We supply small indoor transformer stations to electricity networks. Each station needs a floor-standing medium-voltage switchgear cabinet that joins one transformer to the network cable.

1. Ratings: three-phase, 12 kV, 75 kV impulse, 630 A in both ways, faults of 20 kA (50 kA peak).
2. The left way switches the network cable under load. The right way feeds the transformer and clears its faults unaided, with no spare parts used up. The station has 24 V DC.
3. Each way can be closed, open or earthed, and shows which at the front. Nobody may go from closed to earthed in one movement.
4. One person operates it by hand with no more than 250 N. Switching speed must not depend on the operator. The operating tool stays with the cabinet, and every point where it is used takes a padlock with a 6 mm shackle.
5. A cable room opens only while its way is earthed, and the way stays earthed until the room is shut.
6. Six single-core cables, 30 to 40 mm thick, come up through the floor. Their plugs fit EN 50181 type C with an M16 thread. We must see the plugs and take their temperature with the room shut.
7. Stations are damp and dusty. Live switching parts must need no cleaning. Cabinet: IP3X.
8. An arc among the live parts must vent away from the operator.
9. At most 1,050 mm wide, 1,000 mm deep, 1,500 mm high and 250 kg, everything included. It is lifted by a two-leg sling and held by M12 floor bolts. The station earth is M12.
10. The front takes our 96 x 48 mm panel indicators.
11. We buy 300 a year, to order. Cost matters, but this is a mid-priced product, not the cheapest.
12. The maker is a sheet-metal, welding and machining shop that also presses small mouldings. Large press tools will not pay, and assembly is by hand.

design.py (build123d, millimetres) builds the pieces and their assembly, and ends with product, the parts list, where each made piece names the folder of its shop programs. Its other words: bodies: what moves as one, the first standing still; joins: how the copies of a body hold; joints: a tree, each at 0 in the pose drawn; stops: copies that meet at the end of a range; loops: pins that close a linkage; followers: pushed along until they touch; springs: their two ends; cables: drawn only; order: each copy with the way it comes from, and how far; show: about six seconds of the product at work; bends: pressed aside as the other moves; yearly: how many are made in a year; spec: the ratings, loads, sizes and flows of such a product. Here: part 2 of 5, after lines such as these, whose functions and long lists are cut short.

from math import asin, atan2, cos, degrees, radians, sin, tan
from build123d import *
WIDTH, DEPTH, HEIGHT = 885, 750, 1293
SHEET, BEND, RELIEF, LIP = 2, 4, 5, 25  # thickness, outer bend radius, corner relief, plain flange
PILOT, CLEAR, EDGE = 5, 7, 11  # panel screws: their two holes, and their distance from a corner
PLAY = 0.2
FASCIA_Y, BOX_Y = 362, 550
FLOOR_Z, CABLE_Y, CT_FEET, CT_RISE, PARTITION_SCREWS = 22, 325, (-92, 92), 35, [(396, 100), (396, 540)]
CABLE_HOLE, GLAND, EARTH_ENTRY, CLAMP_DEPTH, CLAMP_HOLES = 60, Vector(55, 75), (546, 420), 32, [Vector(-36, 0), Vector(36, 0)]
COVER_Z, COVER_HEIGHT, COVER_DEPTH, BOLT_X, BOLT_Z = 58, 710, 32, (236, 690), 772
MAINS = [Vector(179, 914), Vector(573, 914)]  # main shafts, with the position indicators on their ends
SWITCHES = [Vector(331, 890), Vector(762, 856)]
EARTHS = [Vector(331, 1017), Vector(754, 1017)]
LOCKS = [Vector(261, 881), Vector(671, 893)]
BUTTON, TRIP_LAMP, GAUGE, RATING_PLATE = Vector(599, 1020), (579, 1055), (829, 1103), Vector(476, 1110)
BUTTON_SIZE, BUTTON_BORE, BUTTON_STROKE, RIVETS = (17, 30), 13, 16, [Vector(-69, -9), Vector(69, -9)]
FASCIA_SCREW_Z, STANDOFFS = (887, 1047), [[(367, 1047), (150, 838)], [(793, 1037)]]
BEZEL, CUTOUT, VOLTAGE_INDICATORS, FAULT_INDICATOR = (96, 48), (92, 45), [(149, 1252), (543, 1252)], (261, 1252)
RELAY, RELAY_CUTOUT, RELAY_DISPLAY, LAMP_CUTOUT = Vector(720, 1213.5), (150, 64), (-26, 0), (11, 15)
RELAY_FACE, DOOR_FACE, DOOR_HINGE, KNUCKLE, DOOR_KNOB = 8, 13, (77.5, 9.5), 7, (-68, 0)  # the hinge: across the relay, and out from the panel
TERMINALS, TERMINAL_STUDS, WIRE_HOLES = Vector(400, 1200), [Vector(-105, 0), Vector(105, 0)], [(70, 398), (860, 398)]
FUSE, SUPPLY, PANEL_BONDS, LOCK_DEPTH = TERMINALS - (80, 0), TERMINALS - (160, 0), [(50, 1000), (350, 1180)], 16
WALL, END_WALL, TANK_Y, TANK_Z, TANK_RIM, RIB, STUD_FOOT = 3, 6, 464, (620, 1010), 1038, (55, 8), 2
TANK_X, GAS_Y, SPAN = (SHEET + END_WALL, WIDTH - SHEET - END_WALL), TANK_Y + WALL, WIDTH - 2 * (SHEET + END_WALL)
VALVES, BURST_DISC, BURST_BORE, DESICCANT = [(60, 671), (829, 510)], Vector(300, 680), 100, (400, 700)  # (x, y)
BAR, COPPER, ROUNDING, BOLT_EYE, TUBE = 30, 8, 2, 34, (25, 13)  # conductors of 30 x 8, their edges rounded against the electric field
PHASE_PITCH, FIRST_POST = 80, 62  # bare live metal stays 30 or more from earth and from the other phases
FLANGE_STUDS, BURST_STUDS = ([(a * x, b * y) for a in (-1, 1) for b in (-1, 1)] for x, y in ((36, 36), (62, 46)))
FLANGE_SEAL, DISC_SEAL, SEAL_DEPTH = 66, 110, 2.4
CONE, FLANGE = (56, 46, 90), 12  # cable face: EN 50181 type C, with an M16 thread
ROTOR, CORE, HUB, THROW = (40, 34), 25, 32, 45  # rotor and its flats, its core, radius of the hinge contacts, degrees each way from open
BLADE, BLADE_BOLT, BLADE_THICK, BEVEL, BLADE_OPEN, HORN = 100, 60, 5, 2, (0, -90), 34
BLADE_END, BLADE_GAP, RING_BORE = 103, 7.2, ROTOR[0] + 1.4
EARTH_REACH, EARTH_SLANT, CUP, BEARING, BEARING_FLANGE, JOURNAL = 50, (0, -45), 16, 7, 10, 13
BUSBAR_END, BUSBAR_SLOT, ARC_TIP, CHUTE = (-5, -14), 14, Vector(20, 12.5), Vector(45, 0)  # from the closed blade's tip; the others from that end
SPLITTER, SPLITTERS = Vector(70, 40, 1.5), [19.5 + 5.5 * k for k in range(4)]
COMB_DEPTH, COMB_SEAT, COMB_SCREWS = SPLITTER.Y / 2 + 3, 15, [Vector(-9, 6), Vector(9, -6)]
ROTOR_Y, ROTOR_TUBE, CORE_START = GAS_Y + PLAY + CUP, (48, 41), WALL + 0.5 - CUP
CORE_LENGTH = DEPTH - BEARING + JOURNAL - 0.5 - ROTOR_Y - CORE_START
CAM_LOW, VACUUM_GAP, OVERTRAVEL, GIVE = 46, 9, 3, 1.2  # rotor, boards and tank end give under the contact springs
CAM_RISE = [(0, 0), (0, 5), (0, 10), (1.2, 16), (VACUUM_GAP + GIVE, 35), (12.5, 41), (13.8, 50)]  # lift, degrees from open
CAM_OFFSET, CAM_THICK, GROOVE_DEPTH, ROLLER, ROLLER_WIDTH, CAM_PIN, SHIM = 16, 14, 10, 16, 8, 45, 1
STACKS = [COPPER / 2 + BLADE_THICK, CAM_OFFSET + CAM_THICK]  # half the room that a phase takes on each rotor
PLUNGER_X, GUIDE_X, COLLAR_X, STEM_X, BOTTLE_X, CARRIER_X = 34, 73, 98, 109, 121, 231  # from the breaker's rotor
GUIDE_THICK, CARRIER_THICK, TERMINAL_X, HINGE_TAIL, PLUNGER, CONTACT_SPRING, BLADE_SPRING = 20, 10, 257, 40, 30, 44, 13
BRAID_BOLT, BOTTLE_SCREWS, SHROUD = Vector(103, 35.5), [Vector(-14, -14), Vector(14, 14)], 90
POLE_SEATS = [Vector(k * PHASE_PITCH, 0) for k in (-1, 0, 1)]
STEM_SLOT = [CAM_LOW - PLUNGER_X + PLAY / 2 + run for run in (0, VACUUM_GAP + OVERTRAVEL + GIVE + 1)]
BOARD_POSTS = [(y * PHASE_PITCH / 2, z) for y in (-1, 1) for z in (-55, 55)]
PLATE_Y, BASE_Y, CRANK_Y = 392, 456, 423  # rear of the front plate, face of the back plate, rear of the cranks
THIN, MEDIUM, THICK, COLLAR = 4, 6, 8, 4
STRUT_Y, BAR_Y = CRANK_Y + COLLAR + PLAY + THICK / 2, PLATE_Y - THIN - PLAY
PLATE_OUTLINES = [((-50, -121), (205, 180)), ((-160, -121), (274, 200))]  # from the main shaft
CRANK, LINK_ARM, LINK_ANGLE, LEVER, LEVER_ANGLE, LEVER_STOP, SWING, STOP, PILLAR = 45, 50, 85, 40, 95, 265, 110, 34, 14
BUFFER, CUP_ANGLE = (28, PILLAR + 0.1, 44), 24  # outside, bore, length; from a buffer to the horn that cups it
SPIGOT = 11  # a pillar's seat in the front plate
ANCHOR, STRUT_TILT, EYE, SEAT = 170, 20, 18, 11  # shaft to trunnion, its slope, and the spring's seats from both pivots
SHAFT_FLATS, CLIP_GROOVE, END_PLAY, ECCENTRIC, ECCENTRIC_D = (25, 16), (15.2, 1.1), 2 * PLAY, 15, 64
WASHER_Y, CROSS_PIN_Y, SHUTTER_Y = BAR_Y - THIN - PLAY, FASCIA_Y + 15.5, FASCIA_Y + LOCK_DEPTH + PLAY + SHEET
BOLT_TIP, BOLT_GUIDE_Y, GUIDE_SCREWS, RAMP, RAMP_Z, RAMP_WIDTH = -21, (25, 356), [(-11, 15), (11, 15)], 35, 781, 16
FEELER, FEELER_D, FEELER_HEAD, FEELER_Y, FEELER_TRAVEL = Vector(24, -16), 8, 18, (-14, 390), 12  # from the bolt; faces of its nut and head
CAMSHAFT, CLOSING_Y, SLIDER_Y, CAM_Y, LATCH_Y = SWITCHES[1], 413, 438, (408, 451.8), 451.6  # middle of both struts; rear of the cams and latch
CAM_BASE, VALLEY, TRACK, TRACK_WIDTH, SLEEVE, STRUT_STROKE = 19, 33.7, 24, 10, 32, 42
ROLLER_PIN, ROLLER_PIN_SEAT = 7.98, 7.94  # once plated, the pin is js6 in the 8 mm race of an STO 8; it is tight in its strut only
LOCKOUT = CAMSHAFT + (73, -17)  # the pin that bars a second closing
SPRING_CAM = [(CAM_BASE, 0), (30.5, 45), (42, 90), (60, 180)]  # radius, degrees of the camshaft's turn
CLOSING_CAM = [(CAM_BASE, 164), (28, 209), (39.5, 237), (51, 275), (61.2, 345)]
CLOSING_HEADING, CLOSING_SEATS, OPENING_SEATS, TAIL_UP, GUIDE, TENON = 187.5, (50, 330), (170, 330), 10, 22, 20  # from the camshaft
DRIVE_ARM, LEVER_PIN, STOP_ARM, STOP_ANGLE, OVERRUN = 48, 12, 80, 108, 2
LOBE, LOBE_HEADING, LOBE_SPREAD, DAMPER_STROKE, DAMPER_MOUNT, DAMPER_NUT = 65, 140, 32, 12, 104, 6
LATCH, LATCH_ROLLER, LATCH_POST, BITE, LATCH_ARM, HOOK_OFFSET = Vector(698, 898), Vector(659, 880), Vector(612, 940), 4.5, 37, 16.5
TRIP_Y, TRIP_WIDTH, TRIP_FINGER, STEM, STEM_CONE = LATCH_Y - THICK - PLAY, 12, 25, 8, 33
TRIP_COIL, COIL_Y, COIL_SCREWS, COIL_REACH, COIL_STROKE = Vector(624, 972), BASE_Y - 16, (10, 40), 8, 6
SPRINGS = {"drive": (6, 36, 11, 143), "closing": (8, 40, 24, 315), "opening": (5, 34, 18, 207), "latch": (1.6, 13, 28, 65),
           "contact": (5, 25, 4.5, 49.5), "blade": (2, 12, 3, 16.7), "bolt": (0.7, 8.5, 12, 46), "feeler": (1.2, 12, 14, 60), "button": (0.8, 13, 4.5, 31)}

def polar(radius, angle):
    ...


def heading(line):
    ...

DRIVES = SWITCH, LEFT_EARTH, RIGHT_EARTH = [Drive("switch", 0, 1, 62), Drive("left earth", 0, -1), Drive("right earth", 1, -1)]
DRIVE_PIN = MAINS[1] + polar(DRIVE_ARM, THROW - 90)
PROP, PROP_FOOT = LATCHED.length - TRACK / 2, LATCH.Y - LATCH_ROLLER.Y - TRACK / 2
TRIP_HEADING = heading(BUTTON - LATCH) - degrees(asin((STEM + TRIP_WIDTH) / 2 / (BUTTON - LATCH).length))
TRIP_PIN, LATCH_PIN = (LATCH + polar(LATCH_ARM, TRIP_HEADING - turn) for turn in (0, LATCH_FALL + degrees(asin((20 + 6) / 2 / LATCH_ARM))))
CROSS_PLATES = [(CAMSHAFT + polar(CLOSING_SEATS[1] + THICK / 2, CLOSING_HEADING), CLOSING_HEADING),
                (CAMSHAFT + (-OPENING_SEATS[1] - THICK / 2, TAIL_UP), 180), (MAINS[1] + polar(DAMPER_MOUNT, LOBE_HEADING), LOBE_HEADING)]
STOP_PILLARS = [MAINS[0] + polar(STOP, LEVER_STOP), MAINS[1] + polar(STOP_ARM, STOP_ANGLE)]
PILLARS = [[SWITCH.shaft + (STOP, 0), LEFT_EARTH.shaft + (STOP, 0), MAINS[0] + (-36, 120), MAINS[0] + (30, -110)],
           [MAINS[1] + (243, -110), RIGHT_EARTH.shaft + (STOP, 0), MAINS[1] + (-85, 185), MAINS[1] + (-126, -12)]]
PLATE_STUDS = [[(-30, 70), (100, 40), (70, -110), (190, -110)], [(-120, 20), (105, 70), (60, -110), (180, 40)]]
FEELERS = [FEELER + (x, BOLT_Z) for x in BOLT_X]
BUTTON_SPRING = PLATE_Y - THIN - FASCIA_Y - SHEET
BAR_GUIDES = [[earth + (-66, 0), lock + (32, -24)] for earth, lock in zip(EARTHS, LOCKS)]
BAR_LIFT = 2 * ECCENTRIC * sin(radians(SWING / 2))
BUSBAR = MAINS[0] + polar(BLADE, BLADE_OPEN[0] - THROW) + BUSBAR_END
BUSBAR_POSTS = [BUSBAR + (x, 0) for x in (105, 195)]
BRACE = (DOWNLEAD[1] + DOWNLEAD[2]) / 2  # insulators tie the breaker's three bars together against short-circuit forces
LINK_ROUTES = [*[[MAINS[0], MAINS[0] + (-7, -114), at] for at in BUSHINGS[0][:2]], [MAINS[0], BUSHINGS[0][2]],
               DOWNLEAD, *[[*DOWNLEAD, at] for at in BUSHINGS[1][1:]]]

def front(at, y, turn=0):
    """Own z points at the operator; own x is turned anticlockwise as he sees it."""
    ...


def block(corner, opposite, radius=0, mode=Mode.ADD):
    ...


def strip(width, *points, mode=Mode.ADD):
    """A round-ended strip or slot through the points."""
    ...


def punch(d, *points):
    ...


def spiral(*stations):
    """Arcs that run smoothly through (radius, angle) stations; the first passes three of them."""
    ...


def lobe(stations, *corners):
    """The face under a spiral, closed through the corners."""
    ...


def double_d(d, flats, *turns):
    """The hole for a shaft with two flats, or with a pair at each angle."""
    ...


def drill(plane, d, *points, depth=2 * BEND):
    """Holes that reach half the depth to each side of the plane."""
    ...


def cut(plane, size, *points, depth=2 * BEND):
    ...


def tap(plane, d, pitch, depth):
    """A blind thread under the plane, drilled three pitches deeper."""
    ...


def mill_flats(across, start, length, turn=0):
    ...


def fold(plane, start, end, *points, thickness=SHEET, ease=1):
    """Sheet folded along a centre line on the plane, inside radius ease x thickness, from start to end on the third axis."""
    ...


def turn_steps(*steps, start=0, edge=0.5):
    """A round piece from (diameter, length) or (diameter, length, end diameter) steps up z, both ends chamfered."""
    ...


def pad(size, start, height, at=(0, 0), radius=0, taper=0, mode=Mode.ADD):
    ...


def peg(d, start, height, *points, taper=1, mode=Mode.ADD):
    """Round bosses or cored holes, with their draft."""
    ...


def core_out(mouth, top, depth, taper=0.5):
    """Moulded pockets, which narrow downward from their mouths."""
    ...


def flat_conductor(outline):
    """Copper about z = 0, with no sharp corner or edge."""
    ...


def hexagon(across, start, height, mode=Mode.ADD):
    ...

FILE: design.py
def make_boss(spigot, outside, length, bore):
    """Stands in a hole of the tank wall: seal housings and valve bosses."""
    with BuildPart() as boss:
        turn_steps((spigot, WALL), (outside, length), start=-WALL)
        drill(Plane.XY, bore, (0, 0), depth=2 * length)
    return boss.part

def lead_in(bore, z):
    """Eases the mouth of a bore that opens downward, at 20 degrees."""
    with Locations((0, 0, z + 1)):
        Cone(bore / 2 + 0.75, bore / 2, 2, mode=Mode.SUBTRACT)


def make_seal_housing():
    with BuildPart() as housing:
        add(make_boss(34, 38, TANK_Y - CRANK_Y - PLAY, 25))
        lead_in(25, -WALL)
    return housing.part


def make_valve_boss():
    return make_boss(20, 30, 15, 12)


def make_sleeve(outside, bore, length):
    with BuildPart() as sleeve:
        turn_steps((outside, length))
        Hole(bore / 2)
    return sleeve.part


def seal_face(bore, studs, depth, hole=9):
    """A flange's O-ring groove, and its holes with room for the feet of the weld studs."""
    add(make_ring(bore + 7, bore - 1, SEAL_DEPTH), mode=Mode.SUBTRACT)
    drill(Plane.XY, hole, *studs, depth=2 * depth)
    drill(Plane.XY, hole + 12, *studs, depth=2 * STUD_FOOT + 1)


def make_rear_bearing():
    """A blind cup, bolted on once the tank is welded. It floats on its studs until it has found the rotor."""
    with BuildPart() as bearing:
        turn_steps((45, BEARING), (130, BEARING_FLANGE), start=-BEARING)
        seal_face(FLANGE_SEAL, FLANGE_STUDS, BEARING_FLANGE, hole=11)
        drill(Plane.XY.offset(-BEARING), CORE + 0.3, (0, 0), depth=2 * JOURNAL)
        lead_in(CORE + 0.3, -BEARING)
    return bearing.part


def make_tube(length):
    return make_sleeve(*TUBE, length)


# Three-position switches
def make_main_shaft():
    """From the lever's rear face: square cup for the rotor, journal with two O-ring grooves, flats for the lever, knurl for the indicator."""
    journal, seat = GAS_Y - CRANK_Y + PLAY, THICK + END_PLAY
    with BuildPart() as shaft:
        turn_steps((46, 2, 48), (48, CUP - 2), (24.92, journal - 26.8), (20.8, 3.4), (24.92, 8), (20.8, 3.4), (24.92, 12 + seat),
                   CLIP_GROOVE, (15.92, CRANK_Y - FASCIA_Y - seat - CLIP_GROOVE[1] - 11), (8.08, 8), start=-journal - CUP)
        mill_flats(SHAFT_FLATS[1], 0, seat)
        mill_flats(6, CRANK_Y - FASCIA_Y - 11, 8)
        with BuildSketch(Plane.XY.offset(-journal - CUP)):
            add(double_d(*ROTOR, 0, 90))
        extrude(amount=CUP - WALL, mode=Mode.SUBTRACT)
    return shaft.part


def make_rotor():
    """Moulded over its core, and parted across the corners. Its tapered nose finds the blades, cams and tubes, which wait on a mandrel."""
    start = CORE_START + 1.5
    length = DEPTH - BEARING - 0.5 - ROTOR_Y - start
    with BuildPart() as rotor:
        turn_steps((CORE + 3, 2, ROTOR[0]), (ROTOR[0], length - 4), (ROTOR[0], 2, CORE + 3), start=start, edge=0)
        for turn in (-45, 45):
            mill_flats(ROTOR[1], start, length, turn)
        Hole(CORE / 2)
    return rotor.part


def make_rotor_core():
    """It bears the thrust of the contact springs; its end runs in the rear bearing."""
    with BuildPart() as core:
        turn_steps((CORE, CORE_LENGTH), edge=0)
    return core.part


def make_blade():
    """Its inner edges are bevelled to ride onto the contacts, which are greased. The arc burns on a tip brazed to its end."""
    with BuildPart() as blade:
        with BuildSketch() as outline:
            Circle(HUB)
            strip(BAR, (0, 0), (BLADE, 0))
            fillet(outline.vertices().filter_by_position(Axis.X, HUB - 5, HUB), 10)
            block((BLADE_END, -BAR), (2 * BLADE, BAR), mode=Mode.SUBTRACT)
        extrude(amount=BLADE_THICK)
        chamfer(blade.edges().group_by(Axis.Z)[0], BEVEL)
        fillet(blade.edges().group_by(Axis.Z)[-1], ROUNDING)
        with BuildSketch():
            add(double_d(*ROTOR, 0, 90))
        extrude(amount=BLADE_THICK, mode=Mode.SUBTRACT)
        drill(Plane.XY, 6.4, (BLADE_BOLT, 0), depth=2 * BLADE_THICK)
    return blade.part


def make_blade_spacer():
    return make_sleeve(12, 6.5, BLADE_GAP)


def make_busbar(notched=True):
    """The load switch's end has an arcing tip and carries the arc chute. Its slots let its other end slide in between the breaker's blades.
    That end is an arc on which they stay from closed to open, so that the interrupters alone make, break and hold off the voltage;
    they leave it only on the way to earthed, without current."""
    rotor = MAINS[1] - BUSBAR
    with BuildPart() as busbar:
        with BuildSketch(mode=Mode.PRIVATE) as outline:
            with BuildLine(mode=Mode.PRIVATE):
                horn = CenterArc(rotor, BLADE, BLADE_OPEN[1] - THROW, HORN)
            SlotArc(horn, BAR)
            strip(BAR, (0, 0), (rotor.X - BLADE * cos(asin(rotor.Y / BLADE)), 0))
        flat_conductor(outline.sketch)
        with BuildSketch():
            for at in BUSBAR_POSTS:
                strip(11, at - BUSBAR, at - BUSBAR + (BUSBAR_SLOT, 0))
            if notched:
                block(ARC_TIP - (9.1, 2.5), ARC_TIP + (9.1, 5))
        extrude(amount=COPPER, both=True, mode=Mode.SUBTRACT)
        drill(Plane.XY, 5, *[CHUTE + (way * at.X, at.Y) for at in COMB_SCREWS for way in (-1, 1)])
    return busbar.part


def make_splitter_plate():
    """The blades pass through its notch; its iron draws the arc into the V, where the stack splits and cools it."""
    half = STACKS[0] + 2.5
    with BuildPart() as plate:
        with BuildSketch() as outline:
            Rectangle(SPLITTER.X, SPLITTER.Y)
            Polygon((-SPLITTER.X, -half), (-4, -half), (6, 0), (-4, half), (-SPLITTER.X, half), align=None, mode=Mode.SUBTRACT)
            fillet(outline.vertices(), 2)
        extrude(amount=SPLITTER.Z / 2, both=True)
    return plate.part


def make_splitter_comb():
    """Two are screwed to the busbar face to face, and shut the plates into their blind grooves."""
    with BuildPart() as comb:
        pad((SPLITTER.X + 8, 28), 0, 6, (0, 27), 3, taper=1)
        pad((42, 36), 0, 4, (0, 1), 5, taper=1)
        peg(17, 0, COMB_DEPTH - COPPER / 2, *COMB_SCREWS)
        with BuildSketch(mode=Mode.PRIVATE) as grooves, Locations(*[(0, up) for up in SPLITTERS]):
            Rectangle(SPLITTER.X + 0.6, SPLITTER.Z + 0.4)
        core_out(grooves.sketch, 6, 3 + PLAY, 1)
        peg(11, 0, COMB_SEAT, *COMB_SCREWS, mode=Mode.SUBTRACT)
        peg(5.5, COMB_SEAT, THIN, *COMB_SCREWS, taper=-1, mode=Mode.SUBTRACT)
    return comb.part


def make_earth_contact():
    with BuildPart() as contact:
        with BuildSketch(mode=Mode.PRIVATE) as outline:
            strip(BAR, (0, 0), (-EARTH_REACH, 0))
            Circle(BOLT_EYE / 2)
        flat_conductor(outline.sketch)
        Hole(6.5)
    return contact.part


def make_earth_post():
    return make_sleeve(24, 12, FIRST_POST - STUD_FOOT - THIN)


def make_cable_link(number):
    """From a bushing to an interrupter, or to a ring round the load switch's rotor that is its hinge contact."""
    *route, brace = [at - LINK_ROUTES[number][-1] for at in (*LINK_ROUTES[number], BRACE)]
    with BuildPart() as link:
        with BuildSketch(mode=Mode.PRIVATE) as outline:
            strip(BAR, *route)
            Circle(BOLT_EYE / 2)
            with Locations(route[0] if number < 3 else brace):
                Circle(HUB if number < 3 else BOLT_EYE / 2)
        flat_conductor(outline.sketch)
        if number < 3:
            drill(Plane.XY, RING_BORE, route[0])
        else:
            drill(Plane.XY, 11, route[0], brace)
        Hole(6.5)
    return link.part


# Vacuum breaker poles
def make_hinge_contact():
    """Lies between the blades; its tail passes through the guide board, and the braids are bolted to it."""
    with BuildPart() as contact:
        with BuildSketch(mode=Mode.PRIVATE) as outline:
            Circle(HUB)
            strip(BAR - 4, (-16, HINGE_TAIL), (BRAID_BOLT.X, HINGE_TAIL))
        flat_conductor(outline.sketch)
        Hole(RING_BORE / 2)
        drill(Plane.XY, 8.5, BRAID_BOLT)
    return contact.part


def cam_groove(width):
    with BuildSketch() as groove:
        for way in (-1, 1):
            for arc in spiral(*[(CAM_LOW + PLAY + lift, way * angle) for lift, angle in CAM_RISE]):
                SlotArc(arc, width)
    return groove.sketch


def make_cam():
    """Either way from open, its groove closes the vacuum contact at a pressure angle under 30 degrees; toward earthed, once the blades have met.
    The groove still rises at closed, so that the contact springs start the opening; its floor shields the live roller."""
    top = STACKS[1] - STACKS[0] - PLAY
    with BuildPart() as cam:
        with BuildSketch() as outline:
            Circle(GUIDE_X - 1.5)
            Polygon((-20, 0), polar(80, -63), (200, 0), polar(80, 63), align=None, mode=Mode.INTERSECT)
            Circle(HUB - 2)
            fillet(outline.vertices(), 5)
        extrude(amount=CAM_THICK, taper=1)
        peg(ROTOR_TUBE[0], CAM_THICK, top - CAM_THICK, (0, 0))
        core_out(cam_groove(ROLLER + 2 * PLAY + 0.14), CAM_THICK, GROOVE_DEPTH)
        core_out(double_d(ROTOR[0] + 0.3, ROTOR[1] + 0.3, 0, 90), top, top)
    return cam.part


def make_roller():
    return make_sleeve(ROLLER, 7.98, ROLLER_WIDTH)


def make_plunger():
    """Holds the contact spring. The cam pin turns in it, with a roller on each end."""
    length = COLLAR_X - PLUNGER_X
    with BuildPart() as plunger:
        turn_steps((PLUNGER - PLAY, length))
        drill(Plane.XY, 12, (0, 0), depth=2 * length)
        drill(Plane.XY.offset(length), SPRINGS["contact"][1] + 1, (0, 0), depth=2 * CONTACT_SPRING)
        drill(Plane.YZ, 8.06, (0, CAM_LOW - PLUNGER_X), depth=PLUNGER)
    return plunger.part


def make_drive_stem():
    """Screws into the moving contact, over a shim picked for the overtravel. The cam pin draws it open by its slot."""
    with BuildPart() as stem:
        turn_steps((11.85, COLLAR_X - PLUNGER_X), (SPRINGS["contact"][1], STEM_X - COLLAR_X - THIN - SHIM), (8, 3 + SHIM), (10, 13))
        with BuildSketch(Plane.YZ):
            strip(8 + PLAY, *[(0, z) for z in STEM_SLOT])
        extrude(amount=6, both=True, mode=Mode.SUBTRACT)
    return stem.part


def make_braid_lug():
    with BuildPart() as lug:
        with BuildSketch():
            block((-13, -26), (13, 13), 6)
            punch(10.5, (0, 0))
        extrude(amount=THIN)
    return lug.part

def make_guide_board():
    """A ribbed web with a guide for each plunger, and above it a sleeve for the hinge contact's tail."""
    post, rise = BOARD_POSTS[-1]
    with BuildPart() as board:
        with BuildSketch() as outline:
            block((-PHASE_PITCH - 28, -26), (PHASE_PITCH + 28, rise + 15))
            for y in (-post, post):
                block((y - 15, 0), (y + 15, -rise - 15))
            fillet(outline.vertices(), 9)
        extrude(amount=MEDIUM, taper=1)
        peg(PLUNGER + 12, 0, GUIDE_THICK, *POLE_SEATS)
        peg(24, 0, GUIDE_THICK, *BOARD_POSTS)
        for pole in POLE_SEATS:
            pad((20, 64), 0, GUIDE_THICK, pole + (0, HINGE_TAIL - 9), 9, taper=1)
        for size, at in (((2 * PHASE_PITCH, 5), (0, 0)), ((2 * PHASE_PITCH, 5), (0, rise)), *[((5, 2 * rise), (y, 0)) for y in (-post, post)]):
            pad(size, 0, GUIDE_THICK - 4, at, taper=1)
        for d, places in ((PLUNGER, POLE_SEATS), (11, BOARD_POSTS)):
            peg(d, 0, GUIDE_THICK, *places, taper=-0.5, mode=Mode.SUBTRACT)
        with BuildSketch(mode=Mode.PRIVATE) as slots, Locations(*[pole + (0, HINGE_TAIL) for pole in POLE_SEATS]):
            RectangleRounded(COPPER + 0.7, BAR - 4 + 2.5, 1)
        core_out(slots.sketch, GUIDE_THICK, GUIDE_THICK)
    return board.part


def make_carrier_board():
    """Carries the interrupters by their fixed ends, each in a shroud that screens it from the tank and its neighbours."""
    size = Vector(2 * PHASE_PITCH + 80, 2 * BOARD_POSTS[-1][1] + 40)
    with BuildPart() as board:
        pad(size, 0, CARRIER_THICK + 18, radius=14, taper=1)
        with BuildSketch(mode=Mode.PRIVATE) as tray:
            RectangleRounded(size.X - 10, size.Y - 10, 9)
        core_out(tray.sketch, CARRIER_THICK + 18, 18, 1)
        pad((2 * PHASE_PITCH, 6), 0, CARRIER_THICK + 30, taper=1)
        peg(74, CARRIER_THICK, SHROUD, *POLE_SEATS)
        peg(60.5, CARRIER_THICK, SHROUD, *POLE_SEATS, taper=-1, mode=Mode.SUBTRACT)
        for d, places in ((28.4, POLE_SEATS), (5.5, [pole + (at.X, -at.Y) for pole in POLE_SEATS for at in BOTTLE_SCREWS]), (11, BOARD_POSTS)):
            peg(d, 0, CARRIER_THICK, *places, taper=-1, mode=Mode.SUBTRACT)
    return board.part


def make_board_pillar():
    length = CARRIER_X - GUIDE_X - GUIDE_THICK
    with BuildPart() as pillar:
        turn_steps((24, length))
        for end in (0, length):
            tap(Plane.XY.offset(end), 10, 1.5, 24)
    return pillar.part


# Spring mechanisms
def bearings(way, shaft, bush):
    """The holes that stand in line through both plates of a mechanism."""
    punch(shaft, EARTHS[way])
    punch(bush if way else shaft, SWITCHES[way])
    punch(10, STOP_PILLARS[way], *[LATCH] * way)
    punch(12, *[drive.anchor for drive in DRIVES if drive.way == way])
    if way:
        punch(STEM + 2 * PLAY, BUTTON)
        for at, angle in CROSS_PLATES:
            with Locations(at - polar(0.35, angle)):
                Rectangle(THICK + 0.8, TENON + PLAY, rotation=angle, mode=Mode.SUBTRACT)


def make_back_plate(way):
    with BuildPart() as plate:
        with BuildSketch():
            block(*PLATE_OUTLINES[way], 8)
            punch(44, (0, 0))
            punch(9, *PLATE_STUDS[way])
            with Locations(-MAINS[way]):
                bearings(way, 16, 18)
                punch(10, *PILLARS[way], *[LATCH_POST] * way)
        extrude(amount=MEDIUM)
        if way:
            with Locations(*[Pos(TRIP_COIL - MAINS[way] - (x, 0)) * Rot(180, 0, 0) for x in COIL_SCREWS]):
                CounterSinkHole(2.75, 5.7, counter_sink_angle=90)
    return plate.part


def make_front_plate(way):
    """Its tab carries the head of the cover's feeler."""
    with BuildPart() as plate:
        with BuildSketch():
            block(*PLATE_OUTLINES[way], 8)
            punch(16.4, (0, 0))
            with Locations(-MAINS[way]):
                strip(FEELER_HEAD + 12, FEELERS[way], FEELERS[way] + (0, 50))
                punch(FEELER_HEAD + 0.6, FEELERS[way])
                bearings(way, SHAFT_FLATS[0], 28)
                punch(SPIGOT, *PILLARS[way])
                punch(8, *BAR_GUIDES[way])
                punch(CLEAR, *STANDOFFS[way])
                block((BOLT_X[way] - RAMP_WIDTH / 2 - 1, RAMP_Z), (BOLT_X[way] + RAMP_WIDTH / 2 + 1, RAMP_Z + 30), 2, Mode.SUBTRACT)
                if way:
                    block(Vector(GAUGE) - (40, 40), Vector(GAUGE) + (40, 40), 8, Mode.SUBTRACT)
        extrude(amount=THIN)
    return plate.part


def make_pillar():
    """A spigot in each plate takes the blows on its buffer."""
    with BuildPart() as pillar:
        turn_steps((10.04, MEDIUM - 0.5), (PILLAR, BASE_Y - PLATE_Y), (SPIGOT - PLAY / 2, THIN - 0.5), start=0.5 - MEDIUM)
        tap(Plane.XY.offset(BASE_Y - PLATE_Y + THIN - 0.5), 8, 1.25, 17)
    return pillar.part


def make_stop_pillar():
    with BuildPart() as pillar:
        turn_steps((10.04, MEDIUM - 0.5), (PILLAR, BASE_Y - PLATE_Y), (9.95, THIN - 0.5), start=0.5 - MEDIUM)
    return pillar.part


def make_operating_shaft(shoulder=CRANK_Y - THICK, rear=CRANK_Y + END_PLAY, grooves=(CLIP_GROOVE,)):
    """From the crank's rear face. Flats drive the crank and the interlock; the handle drives a cross pin in the nose."""
    end, journal = BASE_Y + MEDIUM - 1, PLATE_Y + PLAY - WASHER_Y
    with BuildPart() as shaft:
        turn_steps((15.92, end - rear - CLIP_GROOVE[1] * len(grooves)), *grooves, (24.92, rear - shoulder), (28, shoulder - PLATE_Y - PLAY),
                   (24.92, journal - 1), (24.92, 1, 23.5), (15.92, WASHER_Y - FASCIA_Y - 6), start=CRANK_Y - end)
        mill_flats(SHAFT_FLATS[1], CRANK_Y - rear, rear - shoulder)
        mill_flats(SHAFT_FLATS[1], CRANK_Y - BAR_Y - 1, THIN + 1 + PLAY)
        drill(Plane.YZ, 5.98, (0, CRANK_Y - CROSS_PIN_Y), depth=20)
    return shaft.part


def stop_disc(first, swing, *pins):
    """A hub with an arm for each pin and a gap in its rim; a horn at each end of the gap cups the buffer on a pillar."""
    spare = degrees(0.5 / STOP)
    with BuildSketch() as disc:
        Circle(STOP)
        for pin in pins:
            strip(28, (0, 0), pin)
        for angle in (first - CUP_ANGLE, first + swing + CUP_ANGLE):
            strip(20, (0, 0), polar(STOP + 2, angle))
        with BuildLine(mode=Mode.PRIVATE):
            arc = CenterArc((0, 0), STOP, first + spare, swing - 2 * spare)
        SlotArc(arc, BUFFER[0] + 1, mode=Mode.SUBTRACT)
        fillet([disc.vertices().sort_by_distance(polar(STOP + BUFFER[0] / 2, angle))[0] for angle in (first, first + swing)], 1.5)
        add(double_d(*SHAFT_FLATS), mode=Mode.SUBTRACT)
        punch(12, *pins)
    return disc.sketch


def make_crank(drive):
    with BuildPart() as crank:
        with BuildSketch():
            add(stop_disc(0, SWING, drive.link_pin - drive.shaft, drive.spring_pin - drive.shaft))
        extrude(amount=THICK)
    return crank.part


def make_main_lever():
    with BuildPart() as lever:
        with BuildSketch():
            add(stop_disc(LEVER_STOP - THROW, 2 * THROW, polar(LEVER, LEVER_ANGLE)))
        extrude(amount=THICK)
    return lever.part


def make_crank_pin():
    with BuildPart() as pin:
        turn_steps((12.05, THICK), (16, COLLAR), (9.9, THICK + 3 * PLAY), (8, 1.05), (9.9, 2), start=-THICK)
    return pin.part


def make_ring(outside, bore, length):
    """Spacers, sleeves and washers."""
    with BuildPart() as ring:
        with BuildSketch():
            Circle(outside / 2)
            punch(bore, (0, 0))
        extrude(amount=length)
    return ring.part


def make_spacer():
    return make_ring(20, 10.5, THIN)


def make_spring(kind, length):
    wire, outside, _, free = SPRINGS[kind]
    loop = (outside - wire) / 2 * (free < length)
    with BuildPart() as spring:
        with Locations((0, 0, 1.6 * loop)):
            add(make_ring(outside, outside - 2 * wire, length - 3.2 * loop))
        if loop:
            with Locations((0, 0, loop), (0, 0, length - loop)):
                Torus(loop, 0.49 * wire, rotation=(90, 0, 0))
            pad((2 * outside, 2 * outside), 0, length, mode=Mode.INTERSECT)
    return spring.part


def make_link(drive):
    """Its slot rides on the main shaft. Its window gives lost motion: no contact makes or breaks until the spring is past dead centre.
    A closed breaker holds the lever's pin before a step in the right earth link's window, which bars earthing."""
    step = drive.link.length + polar(LEVER, LEVER_ANGLE - THROW - OVERRUN - heading(drive.link)).X if drive.way else drive.window[0]
    (near, far), (first, last), bow = drive.slot, drive.window, [(48, -14), (drive.window[0], -14)]
    with BuildPart() as link:
        with BuildSketch():
            strip(24, (0, 0), *(bow if drive.side > 0 else [(near, 0)]))
            strip(32, (near, 0), (far, 0))
            block((first - 18, 0), (last + 18, -LEVER - 16), 8)
            for start, floor in ((first, 27), (step, 12.5)):
                block((start - 5.4, -floor), (last + 5.4, -LEVER - 6), 2, Mode.SUBTRACT)
            strip(16.4, (near, 0), (far, 0), mode=Mode.SUBTRACT)
            punch(10, (0, 0))
        extrude(amount=THIN)
    return link.part


def make_spring_guide():
    """Its taper centres the spring. A fitter's pin through its tail holds the spring until the front plate is on."""
    cage = LEFT_EARTH.strut.length + SEAT + 3
    with BuildPart() as guide:
        with BuildSketch():
            strip(24, (0, 0), (EYE - 12, 0))
            block((EYE - 9, -18), (EYE, 18), 1)
            Polygon((EYE, -11), (100, -8.7), (100, 8.7), (EYE, 11), align=None)
            block((0, -8.7), (cage + 12, 8.7), 2)
            punch(10, (0, 0))
            punch(6.5, (cage, 0))
        extrude(amount=THICK / 2, both=True)
    return guide.part


def make_trunnion():
    """The spring's other seat; it rocks between the plates."""
    behind, ahead = BASE_Y - STRUT_Y - PLAY, STRUT_Y - PLATE_Y - PLAY
    with BuildPart() as trunnion:
        turn_steps((11.92, 5.5), (32, behind + 18), (16, ahead - 18), (11.92, THIN), start=-behind - 5.5)
        mill_flats(2 * SEAT, -behind, behind + 18)
        drill(Plane.YZ, 20, (0, 0), depth=32)
    return trunnion.part


# Breaker mechanism
def make_camshaft():
    return make_operating_shaft(CAM_Y[0] - THICK, CAM_Y[1], grooves=())


def make_spring_cam():
    """The handle turns it half round against the closing spring, which then drives it on into its wide valley."""
    with BuildPart() as cam:
        with BuildSketch() as outline:
            lobe(SPRING_CAM)
            mirror(about=Plane.XZ)
            for end, radius in ((0, 20), (-1, 80)):  # nose and valley
                fillet(outline.vertices().sort_by(Axis.X)[end], radius)
            add(double_d(*SHAFT_FLATS, -CLOSING_HEADING), mode=Mode.SUBTRACT)
        extrude(amount=THICK)
    return cam.part


def make_closing_cam():
    """Drives the breaker link a little past closed and then drops clear, so that a trip never waits for the camshaft or the handle."""
    tip = polar(*CLOSING_CAM[-1])
    with BuildPart() as cam:
        with BuildSketch() as outline:
            lobe(CLOSING_CAM, (0, tip.Y))
            fillet(outline.vertices().sort_by(Axis.X)[-1], 3)
            Circle(CAM_BASE)
            add(double_d(*SHAFT_FLATS), mode=Mode.SUBTRACT)
        extrude(amount=THICK)
    return cam.part


def make_cam_sleeve():
    """Holds the cams apart; both struts ride on it."""
    front_land, collar = CLOSING_Y + THICK / 2 + PLAY - CAM_Y[0], SLIDER_Y - CLOSING_Y - THICK - 2 * PLAY
    with BuildPart() as sleeve:
        turn_steps((SLEEVE, front_land), (SLEEVE + 8, collar), (SLEEVE, CAM_Y[1] - THICK - SLIDER_Y + THICK / 2 - 0.6))
        Hole(SHAFT_FLATS[0] / 2)
    return sleeve.part


def forked_strut(kind, seats, offset, *rollers, corner=2):
    """An eye that slides on the cam sleeve, and a tail that guides a spring; a fitter's pin holds the spring as on the other struts."""
    strip(SLEEVE + 18, (0, 0), (-STRUT_STROKE, 0))
    block((seats[0] - 7, offset - SPRINGS[kind][1] / 2), (seats[0], offset + SPRINGS[kind][1] / 2), 1)
    block((0, offset - GUIDE / 2), (seats[1] + THICK + 12, offset + GUIDE / 2), corner)
    strip(SLEEVE + 2 * PLAY, (0, 0), (-STRUT_STROKE, 0), mode=Mode.SUBTRACT)
    punch(6.5, (seats[1] + THICK + 3, offset))
    punch(ROLLER_PIN_SEAT, *rollers)


def make_closing_strut():
    with BuildPart() as strut:
        with BuildSketch():
            forked_strut("closing", CLOSING_SEATS, 0, (VALLEY, 0))
        extrude(amount=THICK / 2, both=True)
    return strut.part


def make_breaker_link():
    """The closing cam pushes it out and the opening spring back. Its notch drives the lever's pin; at open the pin stands on a ledge,
    which bars the way to closed and leaves the way to earthed free. At closed, a pin beyond its eye bars the closing cam from a second turn."""
    pin, roller, lockout = (Vector(CAMSHAFT.X - at.X, at.Y - CAMSHAFT.Y) for at in (DRIVE_PIN, LATCH_ROLLER, LOCKOUT))
    notch, ledge, floor = pin.X - LEVER_PIN - 2 * PLAY, pin.Y - LEVER_PIN / 2 + PLAY, MAINS[1].Y - CAMSHAFT.Y - DRIVE_ARM - LEVER_PIN / 2 - 0.5
    with BuildPart() as link:
        with BuildSketch() as outline:
            block((0, -10), (OPENING_SEATS[0], ledge))
            block((roller.X, 0), (notch, pin.Y + 5), 2)
            strip(20, (roller.X, 0), roller)
            strip(20, (-STRUT_STROKE, 0), lockout)
            forked_strut("opening", OPENING_SEATS, TAIL_UP, (CAM_BASE + TRACK / 2, 0), roller, lockout, corner=8)
            block((pin.X, ledge), (OPENING_SEATS[0] - 7, 2 * pin.Y), mode=Mode.SUBTRACT)
            block((notch, floor), (pin.X, 2 * pin.Y), 2, Mode.SUBTRACT)
            fillet(outline.vertices().sort_by_distance((pin.X, ledge))[0], 2)
        extrude(amount=THICK / 2, both=True)
    return link.part


def make_roller_pin():
    """Its head holds a track roller's race against the strut."""
    with BuildPart() as pin:
        turn_steps((ROLLER_PIN, THICK - 0.5 + TRACK_WIDTH), (16, 2), start=0.5 - THICK)
    return pin.part


def cross_plate():
    """Tenoned into both plates of the mechanism."""
    block((PLAY / 2, -21), (BASE_Y - PLATE_Y - PLAY / 2, 21))
    block((0.5 - THIN, -TENON / 2), (BASE_Y - PLATE_Y + MEDIUM - 0.5, TENON / 2), 1)


def make_spring_seat():
    """It has a guide hole for either strut."""
    with BuildPart() as seat:
        with BuildSketch():
            cross_plate()
            with Locations((CLOSING_Y - PLATE_Y, 0), (SLIDER_Y - PLATE_Y, 0)):
                Rectangle(THICK + 2 * PLAY, GUIDE + 2 * PLAY, mode=Mode.SUBTRACT)
        extrude(amount=THICK / 2, both=True)
    return seat.part


def make_damper_mount():
    with BuildPart() as mount:
        with BuildSketch():
            cross_plate()
            punch(20.5, (CRANK_Y - THICK / 2 - PLATE_Y, 0))
        extrude(amount=THICK / 2, both=True)
    return mount.part


def make_breaker_lever():
    """Its lobe presses the damper in on the way to open, from either side; its long arm meets a buffer at earthed."""
    pins, flank = [polar(LEVER, LEVER_ANGLE), DRIVE_PIN - MAINS[1]], degrees(asin((BUFFER[0] + 20) / 2 / STOP_ARM))
    with BuildPart() as lever:
        with BuildSketch():
            lobe([(LOBE - abs(k) * DAMPER_STROKE, LOBE_HEADING + k * LOBE_SPREAD) for k in (-1, 0, 1)], (0, 0))
            Circle(24)
            strip(24, pins[0], (0, 0), pins[1])
            strip(20, (0, 0), polar(STOP_ARM, STOP_ANGLE - THROW - flank))
            add(double_d(*SHAFT_FLATS), mode=Mode.SUBTRACT)
            punch(12, *pins)
        extrude(amount=THICK)
    return lever.part


def make_lever_pin():
    with BuildPart() as pin:
        turn_steps((12.05, THICK), (16, SLIDER_Y - CRANK_Y - THICK / 2 - 2 * PLAY), (LEVER_PIN, THICK + 1), start=-THICK)
    return pin.part


def make_latch():
    """A light prop that rides on the link's roller and falls behind it at closed. Its end is round about its pivot."""
    with BuildPart() as latch:
        with BuildSketch():
            block((-2 * PROP, -PROP_FOOT), (0, PROP_FOOT))
            Circle(PROP, mode=Mode.INTERSECT)
            strip(20, (0, 0), LATCH_PIN - LATCH)
            punch(10, (0, 0), LATCH_PIN - LATCH)
        extrude(amount=THICK)
    return latch.part


def make_trip_lever():
    """The button's cone or the trip coil turns it, and its pin lifts the latch. Its narrow finger clears the earthing spring."""
    lug, length = TRIP_COIL + (COIL_REACH + 0.5, 0) - LATCH, (BUTTON - LATCH).length + 2
    side = polar(TRIP_WIDTH / 4, TRIP_HEADING + 90)
    with BuildPart() as lever:
        with BuildSketch():
            Circle(10)
            strip(TRIP_WIDTH, (0, 0), polar(length - TRIP_FINGER, TRIP_HEADING))
            strip(TRIP_WIDTH / 2, side, side + polar(length, TRIP_HEADING))
            block(lug - (0, 8), lug + (14, 6), 1)
            punch(10, (0, 0))
            punch(5.98, TRIP_PIN - LATCH)
        extrude(amount=THIN)
    return lever.part


def make_latch_spindle():
    journal = BASE_Y - TRIP_Y + THIN + PLAY
    with BuildPart() as spindle:
        turn_steps((9.92, 5.5 + journal), (PILLAR, BASE_Y - PLATE_Y - journal - PLAY), (9.92, 3.5), start=-5.5)
    return spindle.part


def make_spring_post():
    with BuildPart() as post:
        turn_steps((10.04, MEDIUM), (12, 3), (8, HOOK_OFFSET - 5), (6, 4), (8, 3), start=-MEDIUM)
    return post.part


def make_button_stem():
    """From the back of the fascia inward: knurl for the button, neck for its spring, stop shoulder, cone under the trip lever, pilot."""
    with BuildPart() as stem:
        turn_steps((STEM + 0.08, 12), (STEM, BUTTON_SPRING + THIN), (14, TRIP_Y - THIN - BUTTON_STROKE - 3 - PLATE_Y), (STEM_CONE, 3),
                   (STEM_CONE, BUTTON_STROKE, STEM), (STEM, BASE_Y + MEDIUM - TRIP_Y + THIN), start=-12)
    return stem.part


# Interlocks
def make_eccentric():
    with BuildPart() as eccentric:
        with BuildSketch():
            with Locations(polar(ECCENTRIC, 180 + SWING / 2)):
                Circle(ECCENTRIC_D / 2)
            add(double_d(*SHAFT_FLATS, LEFT_EARTH.turn), mode=Mode.SUBTRACT)
        extrude(amount=THIN)
    return eccentric.part

def make_interlock_bar(way):
    """Earthing lifts it. Its keyhole lets it rise only on an open switch, which it then locks; its ramp frees the cover bolt.
    With the cover off, its fork stands on the feeler's head, and the way stays earthed."""
    shaft, lock = SWITCHES[way] - EARTHS[way], LOCKS[way] - EARTHS[way]
    foot, yoke, half = Vector(BOLT_X[way], RAMP_Z) - EARTHS[way], ECCENTRIC_D / 2 + 0.25, RAMP_WIDTH / 2
    fork = FEELERS[way] - EARTHS[way] + (0, FEELER_HEAD / 2 - BAR_LIFT)
    with BuildPart() as bar:
        with BuildSketch():
            with Locations((0, -BAR_LIFT / 2)):
                block((-84, -yoke - 28), (2, yoke + 28), 4)
                block((-48, -yoke), (10, yoke), 4, Mode.SUBTRACT)
            block((-22, -50), (2, shaft.Y))
            block(shaft + (-30, -50), shaft + (23.5, 24), 4)
            block((lock.X + 18, shaft.Y - 55), (-10, lock.Y - 10), 2)
            block((foot.X - half, foot.Y + 12), (-10, shaft.Y - 50))
            block(fork - (12.5, 0), (fork.X + 12.5, foot.Y + 20), 2)
            strip(FEELER_D + 0.8, fork, FEELERS[way] - EARTHS[way] + (0, 1), mode=Mode.SUBTRACT)
            punch(SHAFT_FLATS[0] + 1.5, shaft)
            block(shaft + (-8.75, 0), shaft + (8.75, -BAR_LIFT - 14), 2, Mode.SUBTRACT)
            for guide in BAR_GUIDES[way]:
                strip(10.4, guide - EARTHS[way] + (0, 1), guide - EARTHS[way] - (0, BAR_LIFT + 1), mode=Mode.SUBTRACT)
        extrude(amount=THIN)
        knee = Vector(foot.Y, THIN / 2)
        fold(Plane.YZ, foot.X - half, foot.X + half, knee + (14, 0), knee, knee + polar(42, 180 + RAMP), thickness=THIN, ease=3)
    return bar.part


def make_feeler_head():
    """Without the cover it comes forward under the interlock bar, until its rim meets the front plate."""
    with BuildPart() as head:
        turn_steps((FEELER_HEAD, PLATE_Y - FEELER_Y[1] + FEELER_TRAVEL), (FEELER_HEAD + 4, 3))
        Hole(FEELER_D / 2)
    return head.part


def make_guide_pin():
    with BuildPart() as pin:
        turn_steps((8.04, THIN), (9.9, THIN + 2 * PLAY), (16, 2.5), start=-THIN)
    return pin.part


def make_shutter(way):
    """The key lock swings it behind the switch's socket, which shuts the handle out."""
    tip, crank = (SWITCHES[way] - LOCKS[way]).length + 13, SHUTTER_Y - FASCIA_Y - 2 * SHEET
    with BuildPart() as shutter:
        fold(Plane.XZ, -15, 15, (-12, SHEET / 2), (22, SHEET / 2), (22, crank), (tip, crank))
        with BuildSketch():
            add(double_d(9, 7))
        extrude(amount=SHEET, mode=Mode.SUBTRACT)
    return shutter.part


# Bought parts, to their outside sizes
HEXAGONS = {5: (8, 3.5, 4.7), 6: (10, 4, 5.2), 8: (13, 5.3, 6.8), 10: (16, 6.4, 8.4), 12: (18, 7.5, 10.8), 19: (24, 0, 4),
            20: (24, 0, DAMPER_NUT)}  # flats, head, nut


def cross_recess(top, size):
    for slot in ((size, size / 5), (size / 5, size)):
        cut(Plane.XY.offset(top), slot, (0, 0), depth=size * 0.8)


def clips(size, depth):
    """The case of a snap-in unit behind its panel, with a barb at each side."""
    pad((size[0] - 2 * PLAY, size[1] - 2 * PLAY), -depth, depth)
    pad((size[0] + 1.2, min(12, size[1] - 4)), -SHEET, -6, taper=10)


def make_hex_bolt(d, length):
    with BuildPart() as bolt:
        turn_steps((d, length + 1), start=-length)
        hexagon(HEXAGONS[d][0], 0, HEXAGONS[d][1])
    return bolt.part


def make_nut(d, locking=False):
    across, _, height = HEXAGONS[d]
    with BuildPart() as nut:
        hexagon(across, 0, height)
        if locking:
            turn_steps((0.94 * across, 0.3 * d, 0.8 * across), start=height, edge=0)
        Hole(d / 2)
    return nut.part


def make_weld_nut():
    with BuildPart() as nut:
        hexagon(10, 0, 4)
        Hole(2.5)
    return nut.part


def make_dome_nut(d, height, depth):
    across = HEXAGONS[d][0]
    with BuildPart() as nut:
        hexagon(across, 0, 0.8 * d)
        turn_steps((across - 0.5, height), edge=0)
        fillet(nut.edges().sort_by(Axis.Z)[-1], across / 2 - 0.3)
        drill(Plane.XY, d, (0, 0), depth=2 * depth)
    return nut.part


def make_screw(d, length, head, height, key=0):
    """A round-headed screw with a hexagon socket, or else a cross recess."""
    with BuildPart() as screw:
        turn_steps((d, length), (head, height), start=-length, edge=0)
        fillet(screw.edges().sort_by(Axis.Z)[-1], 0.75 * height if height < d else 0.4)
        if key:
            hexagon(key, height / 3, height, Mode.SUBTRACT)
        else:
            cross_recess(height, 0.9 * d)
    return screw.part


def make_flange_screw(d, length):
    with BuildPart() as screw:
        turn_steps((d, length), (13.5, 1.4), start=-length)
        hexagon(10, 1.4, 4)
        cross_recess(5.4, 6)
    return screw.part


def make_countersunk_screw():
    with BuildPart() as screw:
        turn_steps((5, 8.9), (5, 3.1, 11.2), start=-12, edge=0)
        hexagon(3, -2, 2, Mode.SUBTRACT)
    return screw.part


def make_stud(d, length):
    with BuildPart() as stud:
        turn_steps((2 * d + 4, STUD_FOOT), (d, length))
    return stud.part


def make_set_screw():
    with BuildPart() as screw:
        turn_steps((10, 10), start=-10)
        hexagon(5, -4, 4, Mode.SUBTRACT)
    return screw.part


def make_thumb_screw():
    with BuildPart() as screw:
        turn_steps((5, 8), (10, 6), (13, 6), start=-8, edge=0.8)
    return screw.part


def make_rivet():
    grip = SHEET + 0.5
    with BuildPart() as rivet:
        turn_steps((2, 1.8, 5.2), (3, grip), (5.2, 1.8, 2), start=-grip - 1.8, edge=0)
    return rivet.part


def make_clip(groove, outside, gap):
    """E-clips and circlips."""
    with BuildPart() as clip:
        add(make_ring(outside, groove, 1))
        cut(Plane.XY, (outside, gap), (outside / 2, 0))
    return clip.part


def make_o_ring(bore, cord):
    with BuildPart() as ring:
        Torus((bore + cord) / 2, cord / 2)
    return ring.part


def make_standoff():
    length = PLATE_Y - THIN - FASCIA_Y - SHEET
    with BuildPart() as standoff:
        turn_steps((6, 13), start=-12)
        hexagon(10, 0, length)
        drill(Plane.XY.offset(length), 6, (0, 0), depth=26)
    return standoff.part


def make_grommet(length, width, bore=0):
    """Blind grommets, plugs and wire grommets for a hole of that size."""
    with BuildPart() as grommet:
        for start, height, rim in ((-SHEET - 1.5, 1.5, 1.5), (-SHEET, SHEET, 0), (0, 1.8, 6)):
            pad((width + rim, length + rim), start, height, radius=(width + rim) / 2 - 0.01)
        fillet(grommet.edges().group_by(Axis.Z)[-1], 1.2)
        if length > width:
            pad((width - 10, length - 10), -1, 3, radius=width / 2 - 5.01, mode=Mode.SUBTRACT)
        if bore:
            Hole(bore / 2)
    return grommet.part


def make_ball_knob():
    with BuildPart() as knob:
        Sphere(17.5)
        split(bisect_by=Plane.XY.offset(15), keep=Keep.BOTTOM)
        drill(Plane.XY.offset(15), 10, (0, 0), depth=42)
    return knob.part


def make_insulator(height, stud=22):
    with BuildPart() as insulator:
        turn_steps(*[(32 - 6 * (k % 2), height / 5) for k in range(5)], (10, stud))
        drill(Plane.XY, 10, (0, 0), depth=36)
    return insulator.part


def make_conductor():
    tip, tail = FLANGE + 11 + CONE[2] + 1.5, FIRST_POST + WALL
    with BuildPart() as conductor:
        turn_steps((BAR, tail + tip), start=-tail)
        drill(Plane.XY.offset(tip), 16, (0, 0), depth=64)
        drill(Plane.XY.offset(-tail), 12, (0, 0), depth=64)
    return conductor.part


def make_bushing():
    """Solid epoxy. A screen is cast in under the flange; its tap on the flange's rim feeds the voltage indicator."""
    with BuildPart() as bushing:
        turn_steps((44, FIRST_POST - 18, 56), (56, 15), (70, FLANGE + 11), (CONE[0], CONE[2], CONE[1]), start=3 - FIRST_POST, edge=0)
        pad((96, 96), 0, FLANGE, radius=10)
        with Locations((0, 50, FLANGE / 2)):
            Cylinder(4, 6, rotation=(90, 0, 0))
        seal_face(FLANGE_SEAL, FLANGE_STUDS, FLANGE)
        drill(Plane.XY, BAR, (0, 0), depth=300)
    return bushing.part


def make_blade_tip():
    with BuildPart() as tip:
        with BuildSketch():
            with Locations((BLADE, 0)):
                Circle(BAR / 2)
            block((0, -BAR), (BLADE_END, BAR), mode=Mode.SUBTRACT)
        extrude(amount=BLADE_THICK)
        chamfer(tip.edges().group_by(Axis.Z)[0].filter_by(GeomType.CIRCLE), BEVEL)
        fillet(tip.edges().group_by(Axis.Z)[-1].filter_by(GeomType.CIRCLE), ROUNDING)
    return tip.part


def make_damper():
    with BuildPart() as damper:
        turn_steps((20, 100), start=10)
        drill(Plane.XY, 14.1, (0, 0), depth=80)
    return damper.part


def make_interrupter():
    length, terminal = CARRIER_X - BOTTLE_X, TERMINAL_X - BOTTLE_X
    with BuildPart() as bottle:
        turn_steps((48, 10), (58, length - 20), (48, 10), (28, terminal - length + 14))
        drill(Plane.XY, 18.2, (0, 0), depth=2 * (50 + VACUUM_GAP))
        cut(Plane.XY.offset(terminal + 4.5), (20, 30), (10 - COPPER / 2, 0), depth=40)
        drill(Plane.YZ, 10, (0, terminal), depth=30)
        drill(Plane.XY.offset(length), 5, *BOTTLE_SCREWS, depth=24)
    return bottle.part


def make_moving_contact():
    with BuildPart() as contact:
        turn_steps((18, BOTTLE_X - STEM_X + 50))
        drill(Plane.XY, 10, (0, 0), depth=32)
    return contact.part


def make_gas_valve():
    with BuildPart() as valve:
        turn_steps((12, 12), (22, 2), (12, 14), (8, 13), start=-12)
        hexagon(19, 2, 8)
    return valve.part


def make_bursting_disc():
    with BuildPart() as disc:
        pad((150, 130), 0, 10, radius=12)
        drill(Plane.XY, BURST_BORE, (0, 0), depth=19)
        seal_face(DISC_SEAL, BURST_STUDS, 10)
    return disc.part


def make_desiccant():
    with BuildPart() as pack:
        pad((180, 70), 0, 2, (76, 0))
        pad((150, 70), 2, 30, (91, 0), 4)
        drill(Plane.XY, 9, (0, 0))
    return pack.part


def make_current_transformer():
    """It bridges the gland plates; the cable's screen lead comes back down through it and out underneath."""
    with BuildPart() as transformer:
        pad((30, 2 * CT_FEET[1] + 24), 0, 5, radius=6)
        pad((30, 2 * GLAND.Y + 14), 0, CT_RISE + 8)
        pad((30, 2 * GLAND.Y + 2), 0, CT_RISE, mode=Mode.SUBTRACT)
        turn_steps((102, 40), start=CT_RISE, edge=2)
        Hole(33)
        drill(Plane.XY, CLEAR, *[(0, foot) for foot in CT_FEET], depth=10)
    return transformer.part


def make_trip_coil():
    half = BASE_Y - COIL_Y
    with BuildPart() as coil:
        pad((2 * half, 36), -60, 60)
        drill(Plane.XY, 12.2, (0, 0), depth=100)
        drill(Plane.YZ.offset(half), 5, *[(0, -x) for x in COIL_SCREWS], depth=16)
    return coil.part


def make_coil_plunger():
    with BuildPart() as plunger:
        turn_steps((12, 50 + COIL_REACH), start=-50)
    return plunger.part


def make_terminal_strip():
    """Terminals on a 35 x 7.5 rail to EN 60715."""
    with BuildPart() as terminals:
        pad((240, 27), 0, 6.5)
        pad((240, 35), 6.5, 1)
        pad((240, 25), 1, 6.5, mode=Mode.SUBTRACT)
        pad((130, 44), 7.5, 36)
        drill(Plane.XY, 6.2, *TERMINAL_STUDS)
    return terminals.part


def make_fuse_holder():
    """One module wide; it clips over the rail's edges."""
    with BuildPart() as holder:
        pad((17.5, 78), 4, 40)
        pad((17.5, 45), 44, 18)
        pad((17.5, 35), 6.5, 1, mode=Mode.SUBTRACT)
        pad((17.5, 33.8), 4, 2.5, mode=Mode.SUBTRACT)
    return holder.part


def make_supply_socket():
    with BuildPart() as socket:
        turn_steps((19, 10), (23, 2), (20, 7), start=-10)
        drill(Plane.XY.offset(9), 16, (0, 0), depth=18)
    return socket.part


def make_wire_clip():
    with BuildPart() as clip:
        pad((28, 28), 0, 3, radius=2)
        with Locations(front((0, 12), 4)):
            add(make_ring(20, 16, 8))
    return clip.part


def make_lock():
    with BuildPart() as lock:
        turn_steps((19, LOCK_DEPTH), (28, 1.5), (28, 4.5, 20), start=-LOCK_DEPTH, edge=0)
        mill_flats(16, -LOCK_DEPTH, LOCK_DEPTH)
        Hole(6.1)
    return lock.part


def make_lock_plug():
    depth = SHUTTER_Y - FASCIA_Y
    with BuildPart() as plug:
        turn_steps((9, SHEET), (12, depth - SHEET + 6), start=-depth)
        mill_flats(7, -depth, SHEET)
        drill(Plane.XY.offset(-depth), 5, (0, 0), depth=24)
        cut(Plane.XY.offset(6), (1.5, 7), (0, 0))
    return plug.part


def make_voltage_indicator():
    with BuildPart() as case:
        clips(CUTOUT, 60)
        pad(BEZEL, 0, 7, radius=1.5)
        pad((85, 40), 6, 1, mode=Mode.SUBTRACT)
    return case.part


def make_voltage_face():
    with BuildPart() as face:
        pad((85, 40), 0, 1)
        with Locations((2, -13)), GridLocations(13, 0, 3, 1):
            add(make_ring(10, 4, 2))
    return face.part


def make_lens(d, height, radius=0):
    """Lamp lenses, caps and knobs of the instruments, and the damper's plunger."""
    with BuildPart() as lens:
        turn_steps((d, height), edge=0)
        fillet(lens.edges().sort_by(Axis.Z)[-1], radius or min(height, d / 2) / 2)
    return lens.part


def make_fault_indicator():
    with BuildPart() as case:
        clips(CUTOUT, 60)
        pad(BEZEL, 0, 7, radius=3, taper=8)
        with Locations(*[(x, 6, 7) for x in (-12, -2, 8, 18, 33)]):
            Sphere(2.5)
        with Locations((33, -9, 7)):
            Cylinder(4.5, 4)
    return case.part


def hinge_barrel(d, length, *places, mode=Mode.ADD):
    with Locations(*[front(DOOR_HINGE, y) for y in places]):
        Cylinder(d / 2, length, mode=mode)


def make_relay():
    """Three knuckles and a pin carry its door."""
    knuckles = [2 * k * (KNUCKLE + PLAY) for k in (-1, 0, 1)]
    with BuildPart() as relay:
        clips(RELAY_CUTOUT, 110)
        pad((168, 79), 0, 4, radius=9)
        pad((147, 59), 4, RELAY_FACE - 4, (-1, 0), 3, taper=10)
        pad((55, 30), RELAY_FACE - 1, 1, RELAY_DISPLAY, mode=Mode.SUBTRACT)
        for key in ((0, 0), (-14, 0), (14, 0), (0, 10.5), (0, -10.5)):
            pad((11.5, 7.5), RELAY_FACE, 1, Vector(key) + (42, 0), 1)
        pad((13, 37), RELAY_FACE, 0.4, (13, 0), 1.5)
        with Locations((9.5, 0, RELAY_FACE)), GridLocations(0, 9, 1, 4):
            Sphere(1.5)
        drill(Plane.XY.offset(RELAY_FACE), 6, (26, 18), (52, 21))
        for y in knuckles:
            pad((KNUCKLE - 1, KNUCKLE), 4, DOOR_HINGE[1] - 4, (DOOR_HINGE[0], y))
        hinge_barrel(KNUCKLE, KNUCKLE, *knuckles)
        hinge_barrel(2.5, 54, 0)
        cut(Plane.XY.offset(RELAY_FACE), (4.8, 10), DOOR_KNOB, depth=6)  # the knob's bar turns behind this slot
        drill(Plane.XY.offset(RELAY_FACE - 5), 11, DOOR_KNOB, depth=4)
    return relay.part


def make_relay_cover():
    """The clear door, hinged on its right edge."""
    (x, z), rim = DOOR_HINGE, 4 + PLAY
    with BuildPart() as cover:
        pad((163, 71), rim, DOOR_FACE - rim, radius=7, taper=8)
        pad((159, 67), rim, DOOR_FACE - rim - 2, radius=5, taper=8, mode=Mode.SUBTRACT)
        cut(Plane.XY.offset(z), (20, 80), (x + 10, 0), depth=20)
        hinge_barrel(KNUCKLE, 62, 0)
        cut(Plane.XY.offset(z), (KNUCKLE + 1, KNUCKLE + 2 * PLAY), *[(x, 2 * k * (KNUCKLE + PLAY)) for k in (-1, 0, 1)], depth=20)
        hinge_barrel(2.6, 54.4, 0, mode=Mode.SUBTRACT)
        drill(Plane.XY.offset(DOOR_FACE), 4.2, DOOR_KNOB)
    return cover.part


def make_relay_knob():
    """A quarter-turn catch, captive in the door."""
    with BuildPart() as knob:
        turn_steps((4, DOOR_FACE - RELAY_FACE + 0.9), (7, 1), (4, 2 + PLAY), (9, 1.5), (6, 3), (10.5, 6), start=RELAY_FACE - 4, edge=0)
        fillet(knob.edges().sort_by(Axis.Z)[-1], 2)
        pad((9, 4), RELAY_FACE - 4.8, 1.7, radius=1)
    return knob.part


def make_trip_lamp():
    with BuildPart() as lamp:
        clips(LAMP_CUTOUT, 18)
        pad((16, 21), 0, 3, radius=5, taper=15)
    return lamp.part
